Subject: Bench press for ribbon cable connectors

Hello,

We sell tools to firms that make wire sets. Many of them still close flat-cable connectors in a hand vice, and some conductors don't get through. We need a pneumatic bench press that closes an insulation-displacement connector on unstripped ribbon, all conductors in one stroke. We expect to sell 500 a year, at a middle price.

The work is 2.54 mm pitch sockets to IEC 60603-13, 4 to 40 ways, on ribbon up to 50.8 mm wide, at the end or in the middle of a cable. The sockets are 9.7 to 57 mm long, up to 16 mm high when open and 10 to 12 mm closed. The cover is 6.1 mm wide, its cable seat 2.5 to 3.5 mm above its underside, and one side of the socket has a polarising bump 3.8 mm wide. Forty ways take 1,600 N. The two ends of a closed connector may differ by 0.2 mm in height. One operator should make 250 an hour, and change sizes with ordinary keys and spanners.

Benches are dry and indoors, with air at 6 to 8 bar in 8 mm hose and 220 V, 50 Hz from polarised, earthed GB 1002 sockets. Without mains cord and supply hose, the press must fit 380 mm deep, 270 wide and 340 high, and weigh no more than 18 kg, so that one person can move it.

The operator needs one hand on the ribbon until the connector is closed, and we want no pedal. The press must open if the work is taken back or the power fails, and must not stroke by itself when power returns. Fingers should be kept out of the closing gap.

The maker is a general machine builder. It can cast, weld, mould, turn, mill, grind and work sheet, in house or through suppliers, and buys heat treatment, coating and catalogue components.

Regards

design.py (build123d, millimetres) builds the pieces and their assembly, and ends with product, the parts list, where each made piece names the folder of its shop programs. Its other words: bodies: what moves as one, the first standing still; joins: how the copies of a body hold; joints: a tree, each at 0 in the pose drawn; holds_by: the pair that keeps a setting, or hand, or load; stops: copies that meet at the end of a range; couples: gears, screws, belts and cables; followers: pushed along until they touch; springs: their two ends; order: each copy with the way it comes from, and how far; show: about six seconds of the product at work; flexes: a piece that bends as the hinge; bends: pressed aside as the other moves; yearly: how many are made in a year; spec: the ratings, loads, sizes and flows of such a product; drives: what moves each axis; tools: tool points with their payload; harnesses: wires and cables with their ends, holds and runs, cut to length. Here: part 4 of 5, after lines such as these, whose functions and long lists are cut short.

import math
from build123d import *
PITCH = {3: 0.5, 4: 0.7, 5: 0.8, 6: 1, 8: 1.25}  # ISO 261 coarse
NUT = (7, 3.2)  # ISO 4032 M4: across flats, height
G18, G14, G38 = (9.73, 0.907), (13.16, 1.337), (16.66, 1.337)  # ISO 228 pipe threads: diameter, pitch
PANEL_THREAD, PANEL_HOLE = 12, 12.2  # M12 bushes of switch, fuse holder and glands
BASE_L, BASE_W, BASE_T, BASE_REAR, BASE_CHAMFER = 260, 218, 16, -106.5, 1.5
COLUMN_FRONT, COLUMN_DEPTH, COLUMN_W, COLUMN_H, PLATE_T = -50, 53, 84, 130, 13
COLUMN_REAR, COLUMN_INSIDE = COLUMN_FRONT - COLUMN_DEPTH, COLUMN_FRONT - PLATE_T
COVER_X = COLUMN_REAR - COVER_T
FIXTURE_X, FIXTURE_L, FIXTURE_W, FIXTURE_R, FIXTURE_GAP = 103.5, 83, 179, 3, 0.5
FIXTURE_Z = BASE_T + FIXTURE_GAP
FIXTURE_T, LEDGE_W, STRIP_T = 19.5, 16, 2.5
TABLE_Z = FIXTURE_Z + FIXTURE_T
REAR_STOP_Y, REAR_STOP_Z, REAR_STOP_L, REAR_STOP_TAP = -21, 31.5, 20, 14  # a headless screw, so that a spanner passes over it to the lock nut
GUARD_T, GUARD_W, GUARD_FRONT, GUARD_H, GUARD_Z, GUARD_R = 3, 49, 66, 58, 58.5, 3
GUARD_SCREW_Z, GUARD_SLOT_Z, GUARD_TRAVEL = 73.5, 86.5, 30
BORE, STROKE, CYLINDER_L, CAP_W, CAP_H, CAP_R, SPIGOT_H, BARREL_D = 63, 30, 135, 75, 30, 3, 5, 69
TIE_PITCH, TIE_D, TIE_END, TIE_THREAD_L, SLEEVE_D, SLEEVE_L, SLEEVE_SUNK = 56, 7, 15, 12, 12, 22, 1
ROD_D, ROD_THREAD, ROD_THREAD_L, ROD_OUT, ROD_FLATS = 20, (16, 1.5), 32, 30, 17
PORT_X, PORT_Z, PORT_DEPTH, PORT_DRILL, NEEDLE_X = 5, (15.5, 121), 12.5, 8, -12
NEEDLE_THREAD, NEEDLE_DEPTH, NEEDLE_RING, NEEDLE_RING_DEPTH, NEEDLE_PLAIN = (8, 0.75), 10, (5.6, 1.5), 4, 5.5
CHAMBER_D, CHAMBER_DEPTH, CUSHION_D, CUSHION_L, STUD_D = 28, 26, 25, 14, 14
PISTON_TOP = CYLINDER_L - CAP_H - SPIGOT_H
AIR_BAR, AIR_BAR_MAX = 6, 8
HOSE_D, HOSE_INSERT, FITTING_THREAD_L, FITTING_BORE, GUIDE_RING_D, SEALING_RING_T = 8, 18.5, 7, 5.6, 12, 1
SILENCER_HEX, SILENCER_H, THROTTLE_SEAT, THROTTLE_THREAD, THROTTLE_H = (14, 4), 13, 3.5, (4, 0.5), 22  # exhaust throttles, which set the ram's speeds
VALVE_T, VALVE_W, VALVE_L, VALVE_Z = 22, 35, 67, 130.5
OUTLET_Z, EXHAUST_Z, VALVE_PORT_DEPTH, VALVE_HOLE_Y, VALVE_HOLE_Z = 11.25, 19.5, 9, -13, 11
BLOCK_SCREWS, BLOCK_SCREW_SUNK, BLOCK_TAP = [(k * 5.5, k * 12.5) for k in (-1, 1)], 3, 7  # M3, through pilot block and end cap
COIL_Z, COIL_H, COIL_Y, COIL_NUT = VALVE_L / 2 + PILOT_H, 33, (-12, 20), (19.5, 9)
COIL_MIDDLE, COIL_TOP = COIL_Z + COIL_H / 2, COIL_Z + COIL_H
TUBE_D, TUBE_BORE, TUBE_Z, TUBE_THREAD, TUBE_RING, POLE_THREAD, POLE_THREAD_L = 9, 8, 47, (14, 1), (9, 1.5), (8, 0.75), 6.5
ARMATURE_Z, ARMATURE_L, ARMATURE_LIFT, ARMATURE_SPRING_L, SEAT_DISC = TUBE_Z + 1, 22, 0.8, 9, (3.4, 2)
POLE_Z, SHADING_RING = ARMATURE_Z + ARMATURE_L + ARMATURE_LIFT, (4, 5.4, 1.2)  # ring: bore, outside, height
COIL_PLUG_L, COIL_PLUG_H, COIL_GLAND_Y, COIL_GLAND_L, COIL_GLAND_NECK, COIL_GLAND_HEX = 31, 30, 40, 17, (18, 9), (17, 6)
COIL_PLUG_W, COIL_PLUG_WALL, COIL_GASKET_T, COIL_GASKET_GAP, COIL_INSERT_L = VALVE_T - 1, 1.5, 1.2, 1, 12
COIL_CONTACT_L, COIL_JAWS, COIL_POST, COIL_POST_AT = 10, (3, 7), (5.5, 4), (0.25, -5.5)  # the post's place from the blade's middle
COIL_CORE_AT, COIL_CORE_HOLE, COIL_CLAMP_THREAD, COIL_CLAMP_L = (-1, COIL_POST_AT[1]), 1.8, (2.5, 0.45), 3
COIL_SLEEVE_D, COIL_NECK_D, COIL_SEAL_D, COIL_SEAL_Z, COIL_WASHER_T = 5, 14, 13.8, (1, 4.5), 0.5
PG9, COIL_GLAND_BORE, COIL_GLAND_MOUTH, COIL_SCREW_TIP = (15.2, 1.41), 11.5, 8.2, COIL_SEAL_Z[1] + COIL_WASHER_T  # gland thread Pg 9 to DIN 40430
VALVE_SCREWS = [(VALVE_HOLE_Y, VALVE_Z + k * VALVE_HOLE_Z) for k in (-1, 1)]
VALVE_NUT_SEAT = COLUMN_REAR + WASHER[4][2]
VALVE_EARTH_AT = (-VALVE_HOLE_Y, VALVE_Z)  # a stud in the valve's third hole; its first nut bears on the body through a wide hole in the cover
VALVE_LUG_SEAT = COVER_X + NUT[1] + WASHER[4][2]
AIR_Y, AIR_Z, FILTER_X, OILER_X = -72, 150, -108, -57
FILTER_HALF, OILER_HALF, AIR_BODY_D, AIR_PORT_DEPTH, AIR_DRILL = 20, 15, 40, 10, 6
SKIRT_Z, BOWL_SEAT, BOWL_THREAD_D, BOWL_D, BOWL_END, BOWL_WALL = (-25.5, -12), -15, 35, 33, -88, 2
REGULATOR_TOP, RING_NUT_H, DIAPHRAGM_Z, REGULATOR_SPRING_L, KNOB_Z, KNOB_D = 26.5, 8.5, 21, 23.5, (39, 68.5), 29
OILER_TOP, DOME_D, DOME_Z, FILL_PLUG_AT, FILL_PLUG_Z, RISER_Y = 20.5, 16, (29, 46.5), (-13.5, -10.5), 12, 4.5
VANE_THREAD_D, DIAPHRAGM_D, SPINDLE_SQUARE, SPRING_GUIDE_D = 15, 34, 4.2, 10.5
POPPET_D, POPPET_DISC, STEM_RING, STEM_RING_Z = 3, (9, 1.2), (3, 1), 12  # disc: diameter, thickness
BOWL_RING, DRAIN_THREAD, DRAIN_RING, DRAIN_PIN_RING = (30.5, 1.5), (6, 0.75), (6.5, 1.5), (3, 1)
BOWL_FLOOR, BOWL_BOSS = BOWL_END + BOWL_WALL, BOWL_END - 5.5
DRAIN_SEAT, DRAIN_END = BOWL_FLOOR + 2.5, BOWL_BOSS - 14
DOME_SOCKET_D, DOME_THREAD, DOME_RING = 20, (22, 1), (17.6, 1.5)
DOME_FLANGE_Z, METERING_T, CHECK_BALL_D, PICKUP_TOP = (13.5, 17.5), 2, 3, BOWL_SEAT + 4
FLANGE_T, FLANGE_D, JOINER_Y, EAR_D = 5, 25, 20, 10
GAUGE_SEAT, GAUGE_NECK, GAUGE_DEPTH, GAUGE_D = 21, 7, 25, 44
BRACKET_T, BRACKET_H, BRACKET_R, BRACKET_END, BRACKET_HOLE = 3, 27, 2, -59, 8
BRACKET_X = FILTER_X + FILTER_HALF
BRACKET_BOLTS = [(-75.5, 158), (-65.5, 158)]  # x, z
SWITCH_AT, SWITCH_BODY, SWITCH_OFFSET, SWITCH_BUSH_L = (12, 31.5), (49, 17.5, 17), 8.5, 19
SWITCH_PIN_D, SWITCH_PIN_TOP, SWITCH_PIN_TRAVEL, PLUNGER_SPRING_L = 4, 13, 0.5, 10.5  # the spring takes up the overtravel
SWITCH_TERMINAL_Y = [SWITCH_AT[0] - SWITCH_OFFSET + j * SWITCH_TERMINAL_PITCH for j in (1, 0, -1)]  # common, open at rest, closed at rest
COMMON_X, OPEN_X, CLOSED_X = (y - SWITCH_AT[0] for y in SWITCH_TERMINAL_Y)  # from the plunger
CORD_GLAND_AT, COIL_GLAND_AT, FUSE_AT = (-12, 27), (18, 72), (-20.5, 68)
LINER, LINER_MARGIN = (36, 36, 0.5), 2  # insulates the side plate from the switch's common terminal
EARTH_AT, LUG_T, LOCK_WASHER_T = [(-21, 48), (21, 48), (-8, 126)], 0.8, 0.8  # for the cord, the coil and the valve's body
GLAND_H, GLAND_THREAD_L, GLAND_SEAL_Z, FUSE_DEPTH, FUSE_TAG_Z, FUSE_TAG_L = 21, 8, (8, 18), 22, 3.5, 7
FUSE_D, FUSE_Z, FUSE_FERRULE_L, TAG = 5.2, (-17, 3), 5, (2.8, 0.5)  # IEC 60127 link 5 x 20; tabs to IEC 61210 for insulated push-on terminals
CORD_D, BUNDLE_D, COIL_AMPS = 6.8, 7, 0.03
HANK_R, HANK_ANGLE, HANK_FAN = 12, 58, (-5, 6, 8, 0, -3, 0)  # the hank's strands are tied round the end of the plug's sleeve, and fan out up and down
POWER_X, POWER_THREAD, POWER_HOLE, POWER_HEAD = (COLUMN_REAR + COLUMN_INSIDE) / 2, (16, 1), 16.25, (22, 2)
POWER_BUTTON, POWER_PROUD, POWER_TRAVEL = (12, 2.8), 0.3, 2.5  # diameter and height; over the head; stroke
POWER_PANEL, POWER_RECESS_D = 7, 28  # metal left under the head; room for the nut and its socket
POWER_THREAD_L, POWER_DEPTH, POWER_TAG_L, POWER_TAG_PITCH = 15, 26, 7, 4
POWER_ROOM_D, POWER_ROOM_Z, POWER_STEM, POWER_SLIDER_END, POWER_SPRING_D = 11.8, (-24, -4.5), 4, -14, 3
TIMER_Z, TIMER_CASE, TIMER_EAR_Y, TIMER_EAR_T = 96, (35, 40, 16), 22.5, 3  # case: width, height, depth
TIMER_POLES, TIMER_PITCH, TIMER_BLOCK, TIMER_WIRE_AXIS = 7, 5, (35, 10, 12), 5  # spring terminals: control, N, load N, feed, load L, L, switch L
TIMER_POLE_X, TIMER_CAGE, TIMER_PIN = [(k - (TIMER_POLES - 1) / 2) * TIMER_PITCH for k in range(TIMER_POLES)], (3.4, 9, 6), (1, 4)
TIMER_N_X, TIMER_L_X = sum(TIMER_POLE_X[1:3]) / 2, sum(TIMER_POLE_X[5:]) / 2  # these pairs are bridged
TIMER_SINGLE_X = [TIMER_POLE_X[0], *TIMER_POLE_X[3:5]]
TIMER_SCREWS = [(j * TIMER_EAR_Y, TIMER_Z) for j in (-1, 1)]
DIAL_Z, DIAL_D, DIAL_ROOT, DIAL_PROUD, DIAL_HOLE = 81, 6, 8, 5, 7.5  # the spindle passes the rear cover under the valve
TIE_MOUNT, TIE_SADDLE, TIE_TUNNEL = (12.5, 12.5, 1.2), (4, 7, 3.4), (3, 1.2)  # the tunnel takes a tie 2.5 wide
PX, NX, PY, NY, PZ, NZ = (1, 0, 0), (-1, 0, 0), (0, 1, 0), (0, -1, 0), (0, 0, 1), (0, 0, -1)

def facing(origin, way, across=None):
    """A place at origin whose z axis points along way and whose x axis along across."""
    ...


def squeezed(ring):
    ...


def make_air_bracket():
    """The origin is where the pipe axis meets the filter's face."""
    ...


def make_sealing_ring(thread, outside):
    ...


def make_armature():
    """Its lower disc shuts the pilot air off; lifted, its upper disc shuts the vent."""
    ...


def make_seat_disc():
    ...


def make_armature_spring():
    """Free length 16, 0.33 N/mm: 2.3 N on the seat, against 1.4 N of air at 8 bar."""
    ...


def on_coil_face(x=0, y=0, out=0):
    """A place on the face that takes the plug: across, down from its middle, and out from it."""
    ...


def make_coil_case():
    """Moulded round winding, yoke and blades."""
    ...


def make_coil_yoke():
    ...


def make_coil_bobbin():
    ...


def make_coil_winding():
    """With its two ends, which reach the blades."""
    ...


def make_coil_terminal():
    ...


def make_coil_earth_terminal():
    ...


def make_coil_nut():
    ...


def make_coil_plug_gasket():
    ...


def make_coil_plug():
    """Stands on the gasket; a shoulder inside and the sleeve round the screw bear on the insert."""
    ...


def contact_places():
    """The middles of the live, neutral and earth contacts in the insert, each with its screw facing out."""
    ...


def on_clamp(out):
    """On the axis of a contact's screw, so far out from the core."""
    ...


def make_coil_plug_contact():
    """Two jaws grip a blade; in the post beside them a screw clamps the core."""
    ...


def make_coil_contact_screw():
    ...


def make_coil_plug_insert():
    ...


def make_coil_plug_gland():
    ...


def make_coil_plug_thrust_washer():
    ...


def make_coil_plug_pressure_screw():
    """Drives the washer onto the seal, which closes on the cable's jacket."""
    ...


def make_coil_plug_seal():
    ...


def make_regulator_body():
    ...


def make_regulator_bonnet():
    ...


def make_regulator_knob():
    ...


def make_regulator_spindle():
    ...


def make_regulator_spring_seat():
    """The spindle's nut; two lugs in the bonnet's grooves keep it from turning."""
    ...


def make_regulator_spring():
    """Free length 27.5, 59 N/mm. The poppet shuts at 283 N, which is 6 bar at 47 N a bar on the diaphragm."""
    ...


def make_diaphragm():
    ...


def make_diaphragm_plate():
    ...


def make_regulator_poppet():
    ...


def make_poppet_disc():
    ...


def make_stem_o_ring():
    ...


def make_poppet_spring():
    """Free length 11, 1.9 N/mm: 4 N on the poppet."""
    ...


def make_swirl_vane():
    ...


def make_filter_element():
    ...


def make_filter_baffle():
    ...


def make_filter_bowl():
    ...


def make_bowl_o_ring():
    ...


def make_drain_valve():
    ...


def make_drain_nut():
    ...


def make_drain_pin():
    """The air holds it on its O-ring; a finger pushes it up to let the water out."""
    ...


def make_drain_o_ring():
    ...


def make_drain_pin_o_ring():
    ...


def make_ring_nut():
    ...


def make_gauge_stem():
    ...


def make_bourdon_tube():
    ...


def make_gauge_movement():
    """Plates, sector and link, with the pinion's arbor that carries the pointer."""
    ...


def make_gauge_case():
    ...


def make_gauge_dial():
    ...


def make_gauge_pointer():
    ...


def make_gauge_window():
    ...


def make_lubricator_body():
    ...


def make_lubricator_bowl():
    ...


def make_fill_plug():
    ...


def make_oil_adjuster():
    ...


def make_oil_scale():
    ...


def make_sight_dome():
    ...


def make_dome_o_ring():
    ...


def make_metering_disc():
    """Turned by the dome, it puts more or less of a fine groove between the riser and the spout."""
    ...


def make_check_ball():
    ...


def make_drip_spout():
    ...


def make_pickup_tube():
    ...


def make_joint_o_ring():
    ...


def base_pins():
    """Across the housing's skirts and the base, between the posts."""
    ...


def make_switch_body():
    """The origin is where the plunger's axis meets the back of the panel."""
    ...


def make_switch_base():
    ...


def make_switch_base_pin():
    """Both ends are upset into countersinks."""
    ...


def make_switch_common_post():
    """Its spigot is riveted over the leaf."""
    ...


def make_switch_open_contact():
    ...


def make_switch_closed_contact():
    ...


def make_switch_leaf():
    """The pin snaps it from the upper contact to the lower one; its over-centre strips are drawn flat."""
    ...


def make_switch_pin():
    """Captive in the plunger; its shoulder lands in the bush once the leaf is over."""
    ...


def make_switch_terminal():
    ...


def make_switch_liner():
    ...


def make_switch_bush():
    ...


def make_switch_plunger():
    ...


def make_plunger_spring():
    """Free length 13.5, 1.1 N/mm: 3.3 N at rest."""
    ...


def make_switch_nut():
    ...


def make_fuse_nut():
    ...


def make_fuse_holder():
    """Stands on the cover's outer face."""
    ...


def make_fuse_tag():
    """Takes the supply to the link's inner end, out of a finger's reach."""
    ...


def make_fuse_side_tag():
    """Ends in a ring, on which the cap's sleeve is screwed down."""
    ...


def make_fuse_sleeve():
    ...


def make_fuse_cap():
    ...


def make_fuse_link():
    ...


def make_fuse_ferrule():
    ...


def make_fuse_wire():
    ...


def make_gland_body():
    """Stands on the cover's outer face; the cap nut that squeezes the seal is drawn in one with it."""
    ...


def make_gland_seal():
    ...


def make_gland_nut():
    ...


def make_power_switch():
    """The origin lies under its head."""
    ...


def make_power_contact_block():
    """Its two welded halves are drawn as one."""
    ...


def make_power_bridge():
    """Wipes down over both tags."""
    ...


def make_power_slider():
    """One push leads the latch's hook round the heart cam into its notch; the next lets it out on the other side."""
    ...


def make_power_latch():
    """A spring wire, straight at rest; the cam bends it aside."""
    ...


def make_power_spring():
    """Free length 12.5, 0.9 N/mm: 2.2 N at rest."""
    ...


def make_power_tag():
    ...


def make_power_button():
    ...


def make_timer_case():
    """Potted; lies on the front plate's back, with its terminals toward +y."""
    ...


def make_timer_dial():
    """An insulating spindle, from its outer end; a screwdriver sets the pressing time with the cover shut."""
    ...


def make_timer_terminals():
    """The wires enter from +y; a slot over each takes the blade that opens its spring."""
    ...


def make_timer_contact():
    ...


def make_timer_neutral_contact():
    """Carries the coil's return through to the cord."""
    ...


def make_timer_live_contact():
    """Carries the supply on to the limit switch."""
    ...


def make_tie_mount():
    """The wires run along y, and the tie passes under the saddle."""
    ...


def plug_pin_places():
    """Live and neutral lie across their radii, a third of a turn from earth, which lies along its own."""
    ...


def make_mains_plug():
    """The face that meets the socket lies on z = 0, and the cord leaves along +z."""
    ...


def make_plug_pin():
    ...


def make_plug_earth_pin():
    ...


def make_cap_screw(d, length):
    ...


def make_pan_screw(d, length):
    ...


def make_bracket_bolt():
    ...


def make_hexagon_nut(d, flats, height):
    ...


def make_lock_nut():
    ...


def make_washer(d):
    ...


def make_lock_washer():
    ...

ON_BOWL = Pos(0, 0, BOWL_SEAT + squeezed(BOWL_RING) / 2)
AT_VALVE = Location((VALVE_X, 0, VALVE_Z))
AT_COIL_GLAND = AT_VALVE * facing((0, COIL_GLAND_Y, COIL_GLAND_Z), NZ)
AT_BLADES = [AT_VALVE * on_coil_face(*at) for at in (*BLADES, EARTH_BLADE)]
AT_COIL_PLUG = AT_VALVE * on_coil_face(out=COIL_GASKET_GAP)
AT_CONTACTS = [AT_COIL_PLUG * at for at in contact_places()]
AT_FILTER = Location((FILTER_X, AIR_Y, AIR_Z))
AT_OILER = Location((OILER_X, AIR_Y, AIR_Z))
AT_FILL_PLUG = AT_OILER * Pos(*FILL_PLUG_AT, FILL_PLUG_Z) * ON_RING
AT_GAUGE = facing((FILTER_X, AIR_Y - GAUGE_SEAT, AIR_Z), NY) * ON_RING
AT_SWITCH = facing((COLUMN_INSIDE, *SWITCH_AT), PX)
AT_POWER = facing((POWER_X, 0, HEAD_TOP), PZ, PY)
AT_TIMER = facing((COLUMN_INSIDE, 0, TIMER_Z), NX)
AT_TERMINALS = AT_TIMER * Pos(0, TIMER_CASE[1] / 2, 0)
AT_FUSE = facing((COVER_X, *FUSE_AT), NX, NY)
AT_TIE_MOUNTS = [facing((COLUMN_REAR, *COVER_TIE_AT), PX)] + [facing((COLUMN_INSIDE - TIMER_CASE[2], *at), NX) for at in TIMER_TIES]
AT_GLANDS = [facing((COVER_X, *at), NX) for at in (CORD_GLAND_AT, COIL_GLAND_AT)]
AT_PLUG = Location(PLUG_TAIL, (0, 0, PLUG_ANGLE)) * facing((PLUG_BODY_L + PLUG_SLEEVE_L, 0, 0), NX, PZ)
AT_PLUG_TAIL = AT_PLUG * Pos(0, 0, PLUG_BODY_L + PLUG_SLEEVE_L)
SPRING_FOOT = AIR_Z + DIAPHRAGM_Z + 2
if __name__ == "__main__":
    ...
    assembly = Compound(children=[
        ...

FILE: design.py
        AT_VALVE * Pos(0, 0, ARMATURE_Z) * make_armature(),  # Armature-1
        *[AT_VALVE * Pos(0, 0, ARMATURE_Z + z) * make_seat_disc() for z in (0, ARMATURE_L - SEAT_DISC[1])],  # Seat disc
        AT_VALVE * Pos(0, 0, POLE_Z - ARMATURE_SPRING_L) * make_armature_spring(),  # Armature spring-1
        AT_VALVE * make_coil_case(),  # Coil case-1
        AT_VALVE * make_coil_winding(),  # Coil winding-1
        AT_VALVE * make_coil_bobbin(),  # Coil bobbin-1
        AT_VALVE * make_coil_yoke(),  # Coil yoke-1
        *[at * make_coil_terminal() for at in AT_BLADES[:2]],  # Coil terminal
        AT_BLADES[2] * make_coil_earth_terminal(),  # Coil earth terminal-1
        AT_VALVE * Pos(0, 0, COIL_TOP) * make_coil_nut(),  # Coil nut-1
        AT_VALVE * on_coil_face(out=COIL_GASKET_GAP / 2) * make_coil_plug_gasket(),  # Coil plug gasket-1
        AT_COIL_PLUG * make_coil_plug(),  # Coil plug-1
        AT_COIL_PLUG * make_coil_plug_insert(),  # Coil plug insert-1
        *[at * make_coil_plug_contact() for at in AT_CONTACTS[:2]],  # Coil plug contact
        AT_CONTACTS[2] * make_coil_plug_contact(),  # Coil plug earth contact-1
        *[at * on_clamp(COIL_CLAMP_L + 0.5) * make_coil_contact_screw() for at in AT_CONTACTS],  # Coil contact screw
        AT_VALVE * on_coil_face(out=COIL_PLUG_L - 2) * make_pan_screw(3, 35),  # Coil plug screw-1
        AT_COIL_GLAND * make_coil_plug_gland(),  # Coil plug gland-1
        AT_COIL_GLAND * make_coil_plug_seal(),  # Coil plug seal-1
        AT_COIL_GLAND * make_coil_plug_thrust_washer(),  # Coil plug thrust washer-1
        AT_COIL_GLAND * make_coil_plug_pressure_screw(),  # Coil plug pressure screw-1
        *[facing((COVER_X - VALVE_T, y, z), NX) * make_lock_washer() for y, z in VALVE_SCREWS],  # Valve lock washer
        *[facing((COVER_X - VALVE_T - LOCK_WASHER_T, y, z), NX) * make_cap_screw(4, 35) for y, z in VALVE_SCREWS],  # Valve screw
        *[facing((COLUMN_REAR, y, z), PX) * make_washer(4) for y, z in VALVE_SCREWS],  # Valve washer
        *[facing((VALVE_NUT_SEAT, y, z), PX) * make_lock_nut() for y, z in VALVE_SCREWS],  # Valve nut
        facing((COVER_X - VALVE_T - LOCK_WASHER_T, *VALVE_EARTH_AT), NX) * make_pan_screw(4, 35),  # Earth stud-1
        *[facing((x, *VALVE_EARTH_AT), way) * make_lock_washer() for x, way in ((COVER_X - VALVE_T, NX), (VALVE_LUG_SEAT + LUG_T, PX))],  # Earth stud lock washer
        facing((COVER_X, *VALVE_EARTH_AT), PX) * make_hexagon_nut(4, *NUT),  # Earth stud nut-1
        facing((COVER_X + NUT[1], *VALVE_EARTH_AT), PX) * make_washer(4),  # Earth stud washer-1
        facing((VALVE_LUG_SEAT + LUG_T + LOCK_WASHER_T, *VALVE_EARTH_AT), PX) * make_lock_nut(),  # Earth stud lock nut-1
        Location((BRACKET_X, AIR_Y, AIR_Z)) * make_air_bracket(),  # Air bracket-1
        *[facing((x, -COLUMN_W / 2 - BRACKET_T, z), NY, PZ) * make_bracket_bolt() for x, z in BRACKET_BOLTS],  # Bracket bolt
        *[facing((BRACKET_X + BRACKET_T + FLANGE_T, AIR_Y + j * JOINER_Y, AIR_Z), PX) * make_cap_screw(4, 14) for j in (-1, 1)],  # Joiner screw
        *[facing((x, AIR_Y, AIR_Z), PX) * make_joint_o_ring() for x in (BRACKET_X - 0.8, BRACKET_X + BRACKET_T + 0.8)],  # Joint O-ring
        AT_FILTER * make_regulator_body(),  # Regulator body-1
        AT_FILTER * make_regulator_bonnet(),  # Regulator bonnet-1
        AT_FILTER * make_regulator_knob(),  # Regulator knob-1
        AT_FILTER * make_regulator_spindle(),  # Regulator spindle-1
        Location((FILTER_X, AIR_Y, SPRING_FOOT + REGULATOR_SPRING_L)) * make_regulator_spring_seat(),  # Regulator spring seat-1
        Location((FILTER_X, AIR_Y, SPRING_FOOT)) * make_regulator_spring(),  # Regulator spring-1
        AT_FILTER * make_diaphragm(),  # Diaphragm-1
        AT_FILTER * make_diaphragm_plate(),  # Diaphragm plate-1
        AT_FILTER * make_regulator_poppet(),  # Regulator poppet-1
        AT_FILTER * make_poppet_disc(),  # Poppet disc-1
        AT_FILTER * Pos(0, 0, STEM_RING_Z) * make_stem_o_ring(),  # Stem O-ring-1
        AT_FILTER * Pos(0, 0, -18) * make_poppet_spring(),  # Poppet spring-1
        AT_FILTER * make_swirl_vane(),  # Swirl vane-1
        AT_FILTER * make_filter_element(),  # Filter element-1
        AT_FILTER * make_filter_baffle(),  # Filter baffle-1
        AT_FILTER * make_filter_bowl(),  # Filter bowl-1
        AT_FILTER * ON_BOWL * make_bowl_o_ring(),  # Filter bowl O-ring-1
        AT_FILTER * make_drain_valve(),  # Drain valve-1
        AT_FILTER * make_drain_nut(),  # Drain nut-1
        AT_FILTER * make_drain_pin(),  # Drain pin-1
        AT_FILTER * Pos(0, 0, BOWL_FLOOR + squeezed(DRAIN_RING) / 2) * make_drain_o_ring(),  # Drain O-ring-1
        AT_FILTER * Pos(0, 0, DRAIN_SEAT + squeezed(DRAIN_PIN_RING) / 2) * make_drain_pin_o_ring(),  # Drain pin O-ring-1
        AT_FILTER * make_ring_nut(),  # Ring nut-1
        AT_GAUGE * make_sealing_ring(G18, 12),  # Gauge sealing ring-1
        AT_GAUGE * make_gauge_stem(),  # Gauge stem-1
        AT_GAUGE * make_bourdon_tube(),  # Bourdon tube-1
        AT_GAUGE * make_gauge_movement(),  # Gauge movement-1
        AT_GAUGE * make_gauge_case(),  # Gauge case-1
        AT_GAUGE * make_gauge_dial(),  # Gauge dial-1
        AT_GAUGE * make_gauge_pointer(),  # Gauge pointer-1
        AT_GAUGE * make_gauge_window(),  # Gauge window-1
        AT_OILER * make_lubricator_body(),  # Lubricator body-1
        AT_OILER * make_lubricator_bowl(),  # Lubricator bowl-1
        AT_OILER * ON_BOWL * make_bowl_o_ring(),  # Lubricator bowl O-ring-1
        AT_FILL_PLUG * make_fill_plug(),  # Fill plug-1
        AT_FILL_PLUG * make_sealing_ring((5, PITCH[5]), 8),  # Fill plug sealing ring-1
        AT_OILER * make_oil_adjuster(),  # Oil adjuster-1
        AT_OILER * make_oil_scale(),  # Oil scale-1
        AT_OILER * make_sight_dome(),  # Sight dome-1
        AT_OILER * Pos(0, 0, sum(DOME_FLANGE_Z) / 2) * make_dome_o_ring(),  # Dome O-ring-1
        AT_OILER * Pos(0, 0, DOME_FLANGE_Z[0] - METERING_T) * make_metering_disc(),  # Metering disc-1
        AT_OILER * make_drip_spout(),  # Drip spout-1
        AT_OILER * Pos(0, RISER_Y, 0) * make_pickup_tube(),  # Pickup tube-1
        AT_OILER * Pos(0, RISER_Y, PICKUP_TOP + math.sqrt(CHECK_BALL_D**2 / 4 - 1)) * make_check_ball(),  # Check ball-1
        AT_SWITCH * make_switch_body(),  # Switch body-1
        AT_SWITCH * make_switch_base(),  # Switch base-1
        *[AT_SWITCH * at * make_switch_base_pin() for at in base_pins()],  # Switch base pin
        AT_SWITCH * make_switch_common_post(),  # Switch common post-1
        AT_SWITCH * make_switch_open_contact(),  # Switch open contact-1
        AT_SWITCH * make_switch_closed_contact(),  # Switch closed contact-1
        AT_SWITCH * make_switch_leaf(),  # Switch leaf-1
        AT_SWITCH * make_switch_pin(),  # Switch pin-1
        AT_SWITCH * make_switch_bush(),  # Switch bush-1
        AT_SWITCH * make_switch_plunger(),  # Switch plunger-1
        AT_SWITCH * Pos(0, 0, SWITCH_PIN_TOP) * make_plunger_spring(),  # Plunger spring-1
        *[facing((COLUMN_INSIDE - SWITCH_BODY[2], y, SWITCH_AT[1]), NX) * make_switch_terminal() for y in SWITCH_TERMINAL_Y],  # Switch terminal
        AT_SWITCH * Pos(0, 0, PLATE_T) * make_switch_nut(),  # Switch nut-1
        facing((COLUMN_REAR + LINER_MARGIN + LINER[0] / 2, COLUMN_W / 2 - PLATE_T, BASE_T + LINER_MARGIN + LINER[1] / 2), NY) * make_switch_liner(),  # Switch liner-1
        AT_FUSE * make_fuse_holder(),  # Fuse holder-1
        AT_FUSE * make_fuse_cap(),  # Fuse cap-1
        AT_FUSE * make_fuse_link(),  # Fuse link-1
        *[AT_FUSE * facing((0, 0, z), way) * make_fuse_ferrule() for z, way in zip(FUSE_Z, (PZ, NZ))],  # Fuse ferrule
        AT_FUSE * make_fuse_wire(),  # Fuse wire-1
        AT_FUSE * make_fuse_sleeve(),  # Fuse sleeve-1
        AT_FUSE * make_fuse_tag(),  # Fuse tag-1
        AT_FUSE * make_fuse_side_tag(),  # Fuse side tag-1
        facing((COLUMN_REAR, *FUSE_AT), PX) * make_fuse_nut(),  # Fuse nut-1
        *[at * make_gland_body() for at in AT_GLANDS],  # Gland body
        *[at * make_gland_seal() for at in AT_GLANDS],  # Gland seal
        *[facing((COLUMN_REAR, *at), PX) * make_gland_nut() for at in (CORD_GLAND_AT, COIL_GLAND_AT)],  # Gland nut
        AT_POWER * make_power_switch(),  # Power switch-1
        AT_POWER * make_power_contact_block(),  # Power contact block-1
        AT_POWER * make_power_slider(),  # Power slider-1
        AT_POWER * make_power_latch(),  # Power latch-1
        AT_POWER * make_power_bridge(),  # Power bridge-1
        AT_POWER * Pos(0, 0, POWER_ROOM_Z[0]) * make_power_spring(),  # Power spring-1
        *[AT_POWER * Pos(k * POWER_TAG_PITCH, 0, -POWER_DEPTH) * make_power_tag() for k in (-1, 1)],  # Power tag
        AT_POWER * Pos(0, 0, POWER_HEAD[1] + POWER_PROUD) * make_power_button(),  # Power button-1
        AT_POWER * facing((0, 0, -POWER_PANEL), NZ) * make_hexagon_nut(POWER_THREAD[0], 18, 3),  # Power nut-1
        AT_TIMER * make_timer_case(),  # Timer case-1
        facing((COVER_X - DIAL_PROUD, 0, DIAL_Z), NX) * make_timer_dial(),  # Timer dial-1
        AT_TERMINALS * make_timer_terminals(),  # Timer terminals-1
        *[AT_TERMINALS * facing((x, 0, TIMER_WIRE_AXIS), PY) * make_timer_contact() for x in TIMER_SINGLE_X],  # Timer contact
        AT_TERMINALS * facing((TIMER_N_X, 0, TIMER_WIRE_AXIS), PY) * make_timer_neutral_contact(),  # Timer neutral contact-1
        AT_TERMINALS * facing((TIMER_L_X, 0, TIMER_WIRE_AXIS), PY) * make_timer_live_contact(),  # Timer live contact-1
        *[facing((COLUMN_INSIDE - TIMER_EAR_T, y, z), NX) * make_pan_screw(4, 8) for y, z in TIMER_SCREWS],  # Timer screw
        *[facing((COLUMN_INSIDE - LUG_T, y, z), NX) * make_lock_washer() for y, z in EARTH_AT],  # Earth lock washer
        *[facing((COLUMN_INSIDE - LUG_T - LOCK_WASHER_T, y, z), NX) * make_pan_screw(4, 8) for y, z in EARTH_AT],  # Earth screw
        *[at * make_tie_mount() for at in AT_TIE_MOUNTS],  # Tie mount
        AT_PLUG * make_mains_plug(),  # Mains plug-1
        *[AT_PLUG * at * make_plug_pin() for at in plug_pin_places()[:2]],  # Plug pin
        AT_PLUG * plug_pin_places()[2] * make_plug_earth_pin(),  # Plug earth pin-1
    ])


def copies(name, count, first=1):
    return [f"{name}-{k}" for k in range(first, first + count)]


def thread(male, size, start, end):
    return {"male": male, "d": size[0], "pitch": size[1], "from": list(start), "to": list(end)}


def made(name, material, finish, **more):
    return {name: {"folder": name.lower().replace(" ", "_"), "material": material, "finish": finish, **more}}


def unit(bought, parts):
    """The entries of a bought unit, from name: (material, finish, grams, threads...)."""
    return {name: {"bought": bought, "material": material, "finish": finish, "grams": grams, **({"threads": threads} if threads else {})} for name, (material, finish, grams, *threads) in parts.items()}


def whole(parts):
    """All copies of a unit that the machine has once."""
    return [copy for name in parts for copy in copies(name, COUNTS.get(name, 1))]


def put(what, way, travel):
    return {"put": [what] if isinstance(what, str) else what, "from": list(way), "travel": travel}


def xyz(vector):
    return [round(v, 3) for v in vector]


def axial_thread(male, size, z0, z1):
    return thread(male, size, (0, 0, z0), (0, 0, z1))


def stud_thread(size):
    return thread(True, size, (0, 0, 0), (0, 0, -FITTING_THREAD_L))


def hose_grip(name):
    """What holds and seals the hose in a push-in fitting."""
    return {f"{name} ring": ("stainless steel 304", "stainless steel", 1.8), f"{name} collar": ("acetal (POM)", "#6fa8f0 plastic", 0.6),
            f"{name} grip ring": ("stainless spring steel 301", "stainless steel", 0.2), f"{name} back ring": ("acetal (POM)", "white plastic", 0.17),
            f"{name} hose O-ring": ("rubber NBR", "black rubber", 0.1)}


def cap_threads(z):
    holes = ((G38, PORT_X, 0, PORT_DEPTH), (NEEDLE_THREAD, NEEDLE_X, NEEDLE_PLAIN, NEEDLE_DEPTH))
    return [thread(False, size, (x, CAP_W / 2 - plain, z), (x, CAP_W / 2 - depth, z)) for size, x, plain, depth in holes]


M3 = (3, PITCH[3])
THRUST = round(AIR_BAR / 10 * math.pi * BORE**2 / 4)
PEAK_THRUST = round(THRUST * AIR_BAR_MAX / AIR_BAR)
COUNTS = {"Tie rod": 4, "Sleeve nut": 8, "Barrel O-ring": 2, "Cushion seal": 2, "Cushion needle": 2, "Needle O-ring": 2, "Piston seal": 2, "Spool O-ring": 6,
          "Pilot block screw": 2, "End cap screw": 2, "Seat disc": 2, "Coil terminal": 2, "Coil plug contact": 2, "Coil contact screw": 3,
          "Switch terminal": 3, "Switch base pin": 2, "Fuse ferrule": 2, "Power tag": 2, "Timer contact": len(TIMER_SINGLE_X), "Plug pin": 2}
CYLINDER = unit(f"tie-rod air cylinder {BORE} x {STROKE}, double-acting, cushioned, {THRUST} N at {AIR_BAR} bar", {
    "Front cap": ("aluminium A380", "#cfd2d9 paint", 400, *cap_threads(PORT_Z[0])),
    "Rear cap": ("aluminium A380", "#cfd2d9 paint", 340, *cap_threads(PORT_Z[1])),
    "Barrel": ("aluminium 6063-T6", "anodised aluminium", 126),
    "Tie rod": ("steel C45", "chrome", 34, *[thread(True, (8, PITCH[8]), (0, 0, z), (0, 0, z + k * TIE_THREAD_L)) for z, k in ((TIE_END, 1), (CYLINDER_L - TIE_END, -1))]),
    "Sleeve nut": ("steel", "zinc steel", 10, thread(False, (8, PITCH[8]), (0, 0, 0), (0, 0, -SLEEVE_L))),
    "Barrel O-ring": ("rubber NBR", "black rubber", 0.7),
    "Cushion seal": ("rubber PU", "#d9a520 plastic", 1.6),
    "Cushion needle": ("brass", "brass", 4, axial_thread(True, NEEDLE_THREAD, -NEEDLE_PLAIN, -NEEDLE_DEPTH)),
    "Needle O-ring": ("rubber NBR", "black rubber", 0.05),
    "Rod bush": ("sintered bronze", "bronze", 10),
    "Rod seal": ("rubber PU", "#2a55b0 plastic", 1.5),
    "Piston rod": ("chromed steel C45", "chrome", 325, thread(True, ROD_THREAD, (0, 0, -ROD_OUT), (0, 0, -ROD_OUT - ROD_THREAD_L)),
                   thread(True, (STUD_D, 1.5), (0, 0, PISTON_TOP - 2), (0, 0, PISTON_TOP + CUSHION_L))),
    "Piston": ("aluminium 6061-T6", "aluminium", 230),
    "Piston seal": ("rubber NBR", "black rubber", 4.8),
    "Wear ring": ("acetal (POM)", "white plastic", 4.7),
    "Piston magnet": ("bonded ferrite", "#5a4636 plastic", 10),
    "Piston O-ring": ("rubber NBR", "black rubber", 0.2),
    "Cushion sleeve": ("aluminium 6061-T6", "aluminium", 12),
    "Piston nut": ("aluminium 6061-T6", "aluminium", 12, thread(False, (STUD_D, 1.5), (0, 0, 0), (0, 0, CUSHION_L)))})
VALVE = unit("pneumatic solenoid valve 5/2, G1/4, 220 V AC 6 VA, spring return", {
    "Valve body": ("aluminium", "aluminium", 103, thread(False, G14, (0, -VALVE_W / 2, 0), (0, VALVE_PORT_DEPTH - VALVE_W / 2, 0)),
                   *[thread(False, G14, (0, VALVE_W / 2, k * OUTLET_Z), (0, VALVE_W / 2 - VALVE_PORT_DEPTH, k * OUTLET_Z)) for k in (-1, 1)],
                   *[thread(False, G18, (0, -VALVE_W / 2, k * EXHAUST_Z), (0, VALVE_PORT_DEPTH - VALVE_W / 2, k * EXHAUST_Z)) for k in (-1, 1)],
                   *[thread(False, M3, (x, y, k * VALVE_L / 2), (x, y, k * (VALVE_L / 2 - BLOCK_TAP))) for x, y in BLOCK_SCREWS for k in (-1, 1)]),
    "Valve pilot block": ("PA6-GF30", "black plastic", 14, axial_thread(False, TUBE_THREAD, COIL_Z, TUBE_Z)),
    "Pilot block screw": ("steel", "zinc steel", 1.5, axial_thread(True, M3, 0, -20)),
    "Valve end cap": ("PA6-GF30", "black plastic", 6),
    "End cap screw": ("steel", "zinc steel", 0.9, axial_thread(True, M3, 0, -10)),
    "Valve spool": ("aluminium", "aluminium", 7.3),
    "Pilot piston": ("acetal (POM)", "white plastic", 0.9),
    "Pilot O-ring": ("rubber NBR", "black rubber", 0.1),
    "Duct O-ring": ("rubber NBR", "black rubber", 0.01),
    "Spool O-ring": ("rubber NBR", "black rubber", 0.03),
    "Spool spring": ("stainless steel 304", "stainless steel", 0.5),

    "Armature tube": ("stainless steel 430", "stainless steel", 13, axial_thread(True, TUBE_THREAD, COIL_Z, TUBE_Z + squeezed(TUBE_RING)),
                      axial_thread(True, POLE_THREAD, COIL_TOP - 0.5, COIL_TOP + POLE_THREAD_L)),
    "Tube O-ring": ("rubber NBR", "black rubber", 0.07),
    "Shading ring": ("copper", "copper", 0.1),
    "Seat disc": ("rubber NBR", "black rubber", 0.02),
    "Armature": ("stainless steel 430", "stainless steel", 6),
    "Armature spring": ("stainless steel 304", "stainless steel", 0.17),
    "Coil case": ("PBT-GF30 V0", "black plastic", 21, thread(False, M3, (0, COIL_Y[1], COIL_MIDDLE), (0, COIL_Y[1] - BLOCK_TAP, COIL_MIDDLE))),
    "Coil bobbin": ("PBT-GF30 V0", "white plastic", 1.6),
    "Coil yoke": ("steel DC01", "zinc steel", 16),
    "Coil terminal": ("brass", "nickel", 0.7),
    "Coil earth terminal": ("brass", "nickel", 0.8),
    "Coil winding": ("copper", "copper", 28),
    "Coil nut": ("PA6", "black plastic", 2.5, axial_thread(False, POLE_THREAD, 0, COIL_NUT[1] - 1)),
    "Coil plug": ("PC V0", "#46403c clear plastic", 7),
    "Coil plug gasket": ("rubber NBR", "black rubber", 0.9),
    "Coil plug insert": ("PA6 V0", "black plastic", 5),
    **{name: ("brass", "brass", 2.8, thread(False, COIL_CLAMP_THREAD, xyz(on_clamp(COIL_CLAMP_L + 1).position), (*COIL_CORE_AT, 0)))
       for name in ("Coil plug contact", "Coil plug earth contact")},
    "Coil contact screw": ("steel", "zinc steel", 0.1, axial_thread(True, COIL_CLAMP_THREAD, 0, -COIL_CLAMP_L)),
    "Coil plug screw": ("steel", "zinc steel", 2.3, axial_thread(True, M3, 0, -35)),
    "Coil plug gland": ("PA6", "black plastic", 1.1, axial_thread(False, PG9, COIL_GLAND_NECK[1], COIL_SEAL_Z[1])),
    "Coil plug seal": ("rubber NBR", "black rubber", 0.5),
    "Coil plug thrust washer": ("steel", "zinc steel", 0.3),
    "Coil plug pressure screw": ("PA6", "black plastic", 1.5, axial_thread(True, PG9, COIL_GLAND_L - COIL_GLAND_HEX[1], COIL_SCREW_TIP))})
BOWL_THREAD = ((BOWL_THREAD_D, 1.5), (0, 0, SKIRT_Z[0]), (0, 0, BOWL_SEAT))
VANE_THREAD = ((VANE_THREAD_D, 1), (0, 0, -20), (0, 0, -16))
BONNET_THREAD = ((DIAPHRAGM_D, 1), (0, 0, DIAPHRAGM_Z + 1.5), (0, 0, REGULATOR_TOP))
REGULATOR = unit("air filter-regulator G1/4, 40 um, 0.5 to 8.5 bar, 500 L/min", {
    "Regulator body": ("aluminium A380", "black paint", 112, thread(False, G14, (-FILTER_HALF, 0, 0), (AIR_PORT_DEPTH - FILTER_HALF, 0, 0)),
                       thread(False, G18, (0, -GAUGE_SEAT, 0), (0, AIR_PORT_DEPTH - GAUGE_SEAT, 0)), thread(False, *BOWL_THREAD), thread(True, *VANE_THREAD), thread(False, *BONNET_THREAD),
                       *[thread(False, (4, PITCH[4]), (FILTER_HALF, j * JOINER_Y, 0), (FILTER_HALF - 8, j * JOINER_Y, 0)) for j in (-1, 1)]),
    "Regulator bonnet": ("acetal (POM)", "black plastic", 15, thread(True, *BONNET_THREAD), thread(True, (30, 1.5), (0, 0, REGULATOR_TOP), (0, 0, KNOB_Z[0] - 0.5))),
    "Regulator knob": ("acetal (POM)", "black plastic", 14),
    "Regulator spindle": ("steel", "zinc steel", 7, thread(True, (6, PITCH[6]), (0, 0, KNOB_Z[1] - 14), (0, 0, KNOB_Z[1] - 32))),
    "Regulator spring seat": ("steel", "zinc steel", 7, thread(False, (6, PITCH[6]), (0, 0, 3), (0, 0, -3))),
    "Regulator spring": ("spring steel", "blackened steel", 12),
    "Diaphragm": ("rubber NBR", "black rubber", 1),
    "Diaphragm plate": ("acetal (POM)", "white plastic", 1.4),
    "Regulator poppet": ("brass", "brass", 3.2),
    "Poppet disc": ("rubber NBR", "black rubber", 0.08),
    "Stem O-ring": ("rubber NBR", "black rubber", 0.01),
    "Poppet spring": ("stainless steel 304", "stainless steel", 0.2),
    "Swirl vane": ("acetal (POM)", "white plastic", 3.7, thread(False, (6, PITCH[6]), (0, 0, -23), (0, 0, -20)), thread(False, *VANE_THREAD)),
    "Filter element": ("sintered HDPE", "white plastic", 1.5),
    "Filter baffle": ("acetal (POM)", "white plastic", 3, thread(True, (6, PITCH[6]), (0, 0, -26), (0, 0, -18))),
    "Filter bowl": ("PC", "clear", 23, thread(True, *BOWL_THREAD)),
    "Filter bowl O-ring": ("rubber NBR", "black rubber", 0.2),
    "Drain valve": ("acetal (POM)", "white plastic", 0.9, axial_thread(True, DRAIN_THREAD, BOWL_BOSS + 1, BOWL_BOSS - 6)),
    "Drain nut": ("acetal (POM)", "white plastic", 0.5, axial_thread(False, DRAIN_THREAD, BOWL_BOSS, BOWL_BOSS - 6)),
    "Drain pin": ("brass", "nickel", 1),
    "Drain O-ring": ("rubber NBR", "black rubber", 0.05),
    "Drain pin O-ring": ("rubber NBR", "black rubber", 0.01),
    "Ring nut": ("acetal (POM)", "#dc2a30 plastic", 6, thread(False, (30, 1.5), (0, 0, REGULATOR_TOP), (0, 0, REGULATOR_TOP + RING_NUT_H)))})
GAUGE = unit("back-entry pressure gauge 44, 0 to 10 bar, G1/8", {
    "Gauge stem": ("brass", "brass", 20, stud_thread(G18)),
    "Bourdon tube": ("phosphor bronze", "bronze", 2.3),
    "Gauge movement": ("brass", "brass", 3.5),
    "Gauge case": ("steel", "black paint", 30),
    "Gauge dial": ("aluminium", "white paint", 1.5),
    "Gauge pointer": ("aluminium", "black paint", 0.1),
    "Gauge window": ("acrylic", "clear", 1.4)})
LUBRICATOR = unit("air line lubricator G1/4, 25 ml, 500 L/min", {
    "Lubricator body": ("aluminium A380", "black paint", 97, thread(False, G14, (OILER_HALF, 0, 0), (OILER_HALF - AIR_PORT_DEPTH, 0, 0)), thread(False, *BOWL_THREAD),
                        axial_thread(False, DOME_THREAD, OILER_TOP, DOME_FLANGE_Z[1]), thread(False, (5, PITCH[5]), (*FILL_PLUG_AT, FILL_PLUG_Z), (*FILL_PLUG_AT, FILL_PLUG_Z - 8))),
    "Lubricator bowl": ("PC", "clear", 23, thread(True, *BOWL_THREAD)),
    "Lubricator bowl O-ring": ("rubber NBR", "black rubber", 0.2),
    "Fill plug": ("steel", "blackened steel", 1.2, axial_thread(True, (5, PITCH[5]), 0, -6)),
    "Fill plug sealing ring": ("PA6", "black plastic", 0.03),
    "Oil adjuster": ("acetal (POM)", "black plastic", 5.3, axial_thread(True, DOME_THREAD, OILER_TOP, DOME_FLANGE_Z[1])),
    "Oil scale": ("aluminium", "aluminium", 0.6),
    "Sight dome": ("PC", "clear", 3),
    "Dome O-ring": ("rubber NBR", "black rubber", 0.1),
    "Metering disc": ("acetal (POM)", "white plastic", 0.8),
    "Check ball": ("stainless steel 304", "stainless steel", 0.1),
    "Drip spout": ("brass", "nickel", 1),
    "Pickup tube": ("PA6", "white plastic", 0.7)})
ELBOW = unit("push-in long elbow G1/4, 8 mm tube, 10 bar", {
    "Elbow stud": ("brass", "brass", 15, stud_thread(G14)),
    "Elbow body": ("PBT", "black plastic", 6),
    "Elbow swivel O-ring": ("rubber NBR", "black rubber", 0.03),
    **hose_grip("Elbow")})
LARGE_ELBOW = unit("push-in long elbow G3/8, 8 mm tube, 10 bar", {
    "Large elbow stud": ("brass", "brass", 31, stud_thread(G38)),
    "Large elbow body": ("PBT", "black plastic", 6),
    "Large elbow swivel O-ring": ("rubber NBR", "black rubber", 0.03),
    **hose_grip("Large elbow")})
ELBOWS = [("Elbow", k) for k in (1, 2, 3)] + [("Large elbow", k) for k in (1, 2)]
STRAIGHT = unit("push-in straight male connector G1/4, 8 mm tube, 10 bar", {
    "Straight fitting": ("brass", "nickel", 22, stud_thread(G14)),
    **hose_grip("Straight")})
THROTTLE = unit("exhaust throttle with sintered bronze silencer, G1/8", {
    "Silencer": ("sintered bronze", "bronze", 11, stud_thread(G18), thread(False, THROTTLE_THREAD, (0, 0, SILENCER_H), (0, 0, SILENCER_H - 3))),
    "Throttle needle": ("brass", "brass", 3.5, thread(True, THROTTLE_THREAD, (0, 0, THROTTLE_H - 4), (0, 0, 7))),
    "Throttle nut": ("brass", "brass", 0.5, thread(False, THROTTLE_THREAD, (0, 0, 0), (0, 0, 2)))})
SWITCH = unit("snap-action limit switch, panel-mount plunger M12 x 1, spring return, 15 A 250 V", {
    "Switch body": ("bakelite", "black plastic", 7.3),
    "Switch base": ("bakelite", "black plastic", 4.9),
    "Switch base pin": ("PA66 V0", "white plastic", 0.06),
    **{name: ("brass", "brass", 2.2, thread(False, (4, PITCH[4]), (x, 0, -SWITCH_BODY[2]), (x, 0, 5 - SWITCH_BODY[2])))
       for name, x in (("Switch common post", COMMON_X), ("Switch open contact", OPEN_X), ("Switch closed contact", CLOSED_X))},
    "Switch leaf": ("beryllium copper", "copper", 0.8),
    "Switch pin": ("bakelite", "black plastic", 0.5),
    "Switch bush": ("brass", "nickel", 10, thread(True, (PANEL_THREAD, 1), (0, 0, 0), (0, 0, SWITCH_BUSH_L))),
    "Switch plunger": ("stainless steel 303", "stainless steel", 3.1),
    "Plunger spring": ("stainless steel 304", "stainless steel", 0.2),
    "Switch terminal": ("brass", "nickel", 2, thread(True, (4, PITCH[4]), (0, 0, 0), (0, 0, LUG_T - 5)))})
FUSE = unit("panel fuse holder M12 with fuse 5 x 20, 0.5 A 250 V", {
    "Fuse holder": ("PA66 V0", "black plastic", 2.4, thread(True, (PANEL_THREAD, 1), (0, 0, 0), (0, 0, -9)), thread(False, (9, 1), (0, 0, 3), (0, 0, -3))),
    "Fuse cap": ("PA66 V0", "black plastic", 1.5, thread(True, (9, 1), (0, 0, 3), (0, 0, -1.5))),
    "Fuse link": ("glass", "clear", 0.4),
    "Fuse ferrule": ("brass", "nickel", 0.2),
    "Fuse wire": ("copper", "copper", 0.01),
    "Fuse sleeve": ("brass", "nickel", 0.6),
    "Fuse side tag": ("brass", "nickel", 0.6),
    "Fuse tag": ("brass", "nickel", 0.16)})
GLAND = unit("cable gland M12 x 1.5, cable 3.5 to 7 mm, nylon", {
    "Gland body": ("PA6", "black plastic", 3.2, thread(True, (PANEL_THREAD, 1.5), (0, 0, 0), (0, 0, -GLAND_THREAD_L))),
    "Gland seal": ("rubber NBR", "black rubber", 0.5)})
POWER = unit("latching metal push-button switch M16 x 1, 3 A 250 V", {
    "Power switch": ("stainless steel 304", "stainless steel", 9.5, thread(True, POWER_THREAD, (0, 0, 0), (0, 0, -POWER_THREAD_L))),
    "Power contact block": ("PBT-GF30 V0", "#2a55b0 plastic", 1.7),
    "Power slider": ("acetal (POM)", "white plastic", 0.6),
    "Power latch": ("stainless spring steel 301", "stainless steel", 0.01),
    "Power bridge": ("phosphor bronze", "bronze", 0.09),
    "Power spring": ("stainless steel 304", "stainless steel", 0.05),
    "Power tag": ("brass", "nickel", 0.2),
    "Power button": ("stainless steel 304", "stainless steel", 2.3)})
POWER["Power latch"]["flexible"] = True
TIMER = unit("off-delay timer relay module with control input and volt-free contact, 220 V AC 1 VA, 0.1 to 3 s, output 1 A", {
    "Timer case": ("PBT-GF30 V0", "black plastic", 32),
    "Timer dial": ("PA6", "white plastic", 1.3),
    "Timer contact": ("brass", "nickel", 1.4),
    "Timer neutral contact": ("brass", "nickel", 3.6),
    "Timer live contact": ("brass", "nickel", 3.6),
    "Timer terminals": ("PA6 V0", "#3f9a55 plastic", 2.7)})
PLUG = unit("moulded mains plug GB 1002, three flat pins, polarised, 10 A 250 V", {
    "Mains plug": ("PVC", "black plastic", 31),
    "Plug pin": ("brass", "nickel", 2.4),
    "Plug earth pin": ("brass", "nickel", 2.6)})
REAR_STOP_THREAD = thread(False, (5, PITCH[5]), *[(x - FIXTURE_L / 2, REAR_STOP_Y, REAR_STOP_Z - FIXTURE_Z) for x in (0, REAR_STOP_TAP)])
END_STOPS = [(1, "rear end stop", -1), (2, "front end stop", 1)]
GUARD_RANGE = [TABLE_Z + STRIP_T - GUARD_Z, GUARD_SCREW_Z - GUARD_SLOT_Z + GUARD_TRAVEL / 2]
BLACK_SCREWS = {"Base screw": "ISO4762 M6x25", "Head screw": "ISO4762 M6x30", "Bar screw": "ISO4762 M6x25", "Cylinder screw": "ISO4762 M8x25", "Guide screw": "ISO4762 M5x16",
                "Guard screw": "ISO4762 M5x12", "Rail screw": "ISO4762 M4x12", "Front stop screw": "ISO4762 M4x6", "Gib screw": "ISO4762 M4x12", "Strip screw": "ISO7380 M4x12",
                "End stop screw": "ISO4762 M3x12", "Rear stop screw": "ISO4026 M5x20", "Cover screw": "ISO7380 M4x10", "Valve screw": "ISO4762 M4x35", "Joiner screw": "ISO4762 M4x14",
                "Gib set screw": "ISO4026 M4x10"}
BRIGHT_PARTS = {"Dowel": "ISO2338 6x16", "Jam nut": "ISO4035 M16x1.5", "Rear stop nut": "ISO4035 M5", "Valve washer": "ISO7089 M4",
                "Valve nut": "ISO10511 M4", "Bracket bolt": "ISO4017 M4x10", "Timer screw": "ISO7045 M4x8", "Earth screw": "ISO7045 M4x8", "Guide dowel": "ISO2338 4x10",
                "Earth stud": "ISO7045 M4x35", "Earth stud nut": "ISO4032 M4", "Earth stud washer": "ISO7089 M4", "Earth stud lock nut": "ISO10511 M4"}


def end(on, by, at, **more):
    """A wire or hose end that leaves the copy along the z axis of at."""
    return {"on": on, "by": by, "at": xyz(at.position), "out": xyz(at.z_axis.direction), **more}


def hose(name, first, last, length, way):
    """An 8 x 5 hose, pushed home at both ends; an end is the unit it serves, the fitting in that unit's port, the fitting's collar and its mouth."""
    ends, holds = {}, {}
    for key, (served, fitting, collar, mouth) in (("a", first), ("b", last)):
        ends[key] = end(served, "fitting", mouth * Pos(0, 0, -HOSE_INSERT), drawn=fitting, fitted_in_place=True)
        holds[f"collar {key}"] = {"by": collar, "at": xyz((mouth * Pos(0, 0, -1)).position), "along": xyz(mouth.z_axis.direction)}
    run = ["a", HOSE_INSERT - 1, "collar a", length, *way, "collar b", HOSE_INSERT - 1, "b"]
    return {"name": name, "after": "Cover screw-1", "ends": ends, "holds": holds, "runs": [run], "cables": [{"kind": "blue PU hose 8x5", "d": HOSE_D, "from": "a", "to": "b"}]}


def flow(inlet, outlet, **states):
    inside = Pos(0, 0, -HOSE_INSERT - 1)
    return {"of": "air", "bar": AIR_BAR, "in": xyz((inlet * inside).position), "out": xyz((outlet * inside).position), **states}


def pole(contact, number):
    """A mouth of the timer's terminals, counted along y."""
    return end(contact, "ferrule", AT_TERMINALS * facing((TIMER_POLE_X[number - 1], TIMER_BLOCK[1], TIMER_WIRE_AXIS), PY))


def power_tag(number, side):
    """An insulated push-on terminal, which covers the tab to its root."""
    return end(f"Power tag-{number}", "spade 2.8", AT_POWER * facing((side * POWER_TAG_PITCH, 0, -POWER_DEPTH - POWER_TAG_L), NZ))


def switch_lug(number):
    return end(f"Switch terminal-{number}", "fork", Location((COLUMN_INSIDE - SWITCH_BODY[2] - 1, SWITCH_TERMINAL_Y[number - 1], SWITCH_AT[1])), row=list(NX))


def earth_lug(number, way):
    return end(f"Earth screw-{number}", "ring M4", facing((COLUMN_INSIDE, *EARTH_AT[number - 1]), way), row=list(NX))


def fuse_tag(tag, side):
    """An angled, insulated push-on terminal; its wire leaves away from the other tab."""
    return end(tag, "flag 2.8", AT_FUSE * facing((0, side * FUSE_TAG_Z, -FUSE_DEPTH - FUSE_TAG_L), NZ), exit=[0, 0, side], row=list(PY))


def wire_tie(number):
    return {"tie": f"Tie mount-{number}", "at": xyz((AT_TIE_MOUNTS[number - 1] * Pos(0, 0, TIE_SADDLE[2] + BUNDLE_D / 2)).position), "along": list(PZ)}


def coil_post(contact, number):
    core = (contact_places()[number - 1] * Pos(COIL_CORE_AT)).position
    return end(contact, "screw", AT_COIL_PLUG * Pos(core.X, core.Y, COIL_CONTACT_L))


def gland_grip(seal, at):
    return {"by": seal, "at": xyz((at * Pos(0, 0, sum(GLAND_SEAL_Z) / 2)).position), "along": list(PX)}


def jacket_end(number):
    return {"by": "strip", "at": xyz((AT_GLANDS[number - 1] * Pos(0, 0, -GLAND_THREAD_L - 1)).position), "along": list(PX)}


def three_core(kind, first, last, live):
    return {"kind": kind, "d": CORD_D, "from": first, "to": last,
            "cores": [[live, "1", "1", "brown", COIL_AMPS], ["N", "2", "2", "blue", COIL_AMPS], ["PE", "3", "3", "green-yellow"]]}


def cores(jacket, live, to_live, to_neutral, to_earth):
    """The three cores of a cable, from where its jacket ends."""
    return [[live, f"{jacket}.1", f"{to_live}.1", "0.75 mm2 brown", COIL_AMPS], ["N", f"{jacket}.2", f"{to_neutral}.1", "0.75 mm2 blue", COIL_AMPS],
            ["PE", f"{jacket}.3", f"{to_earth}.1", "0.75 mm2 green-yellow"]]


# Where the fitter leads the hoses and cables; the cord lies in a hank of three turns
SUPPLY_HOSE_WAY = [[-26, -80, 197], [-50, -88, 214], [-82, -94, 217], [-118, -92, 207], [-150, -84, 189], [-174, -70, 167], [-183, -55, 145], [-170, -45, 126]]
ROD_HOSE_WAY = [[-50, 68, 178], [-85, 88, 162], [-110, 92, 135], [-117, 65, 120]]
PISTON_HOSE_WAY = [[-60, 66, 280], [-100, 82, 240], [-122, 98, 190], [-120, 80, 150]]
COIL_CABLE_WAY = [[-128, 40, 152], [-152, 36, 132], [-165, 24, 104], [-152, 15, 80]]
HANK_STRANDS = [AT_PLUG_TAIL * Rot(0, 0, 165 - 32 * k) * Pos(HANK_R, 0, -1) for k in range(6)]
CORD_RUN = [
    "cord gland", 315, [-151, -12, 19], [-178, -8, 10], [-205, -8, 6], [-230, -18, 6], [-270, -52, 9], [-292, -65, 7], [-316, -58, 4], [-326, -34, 5], [-321, -9, 7],
    "hank 1", 310, [-272, 72, 8], [-243, 104, 5], [-238, 140, 5], [-264, 162, 5], [-296, 148, 5], [-300, 112, 5], [-293, 80, 7], [-295, 58, 12],
    "hank 2", 253, [-322, 16, 22], [-349, -10, 33], [-368, -15, 38], [-387, -6, 40], [-393, 14, 40], [-384, 33, 37], [-365, 40, 38], [-343, 34, 37], [-322, 29, 26],
    "hank 3", 280, [-292, 80, 17], [-272, 115, 14], [-285, 150, 14], [-318, 135, 14], [-315, 95, 15], [-302, 65, 19],
    "hank 4", 260, [-326, 22, 36], [-346, 13, 38], [-364, 0, 31], [-371, -22, 22], [-361, -44, 19], [-339, -51, 20], [-320, -41, 26], [-311, -21, 28], [-310, 1, 28],
    "hank 5", 280, [-292, 80, 26], [-272, 115, 23], [-285, 150, 23], [-318, 135, 23], [-315, 95, 24], [-302, 65, 28],
    "hank 6", 274, [-318, -3, 40], [-337, -16, 44], [-356, -30, 46], [-366, -51, 40], [-357, -70, 28], [-337, -71, 17], [-320, -54, 14], [-314, -9, 17], "plug"]
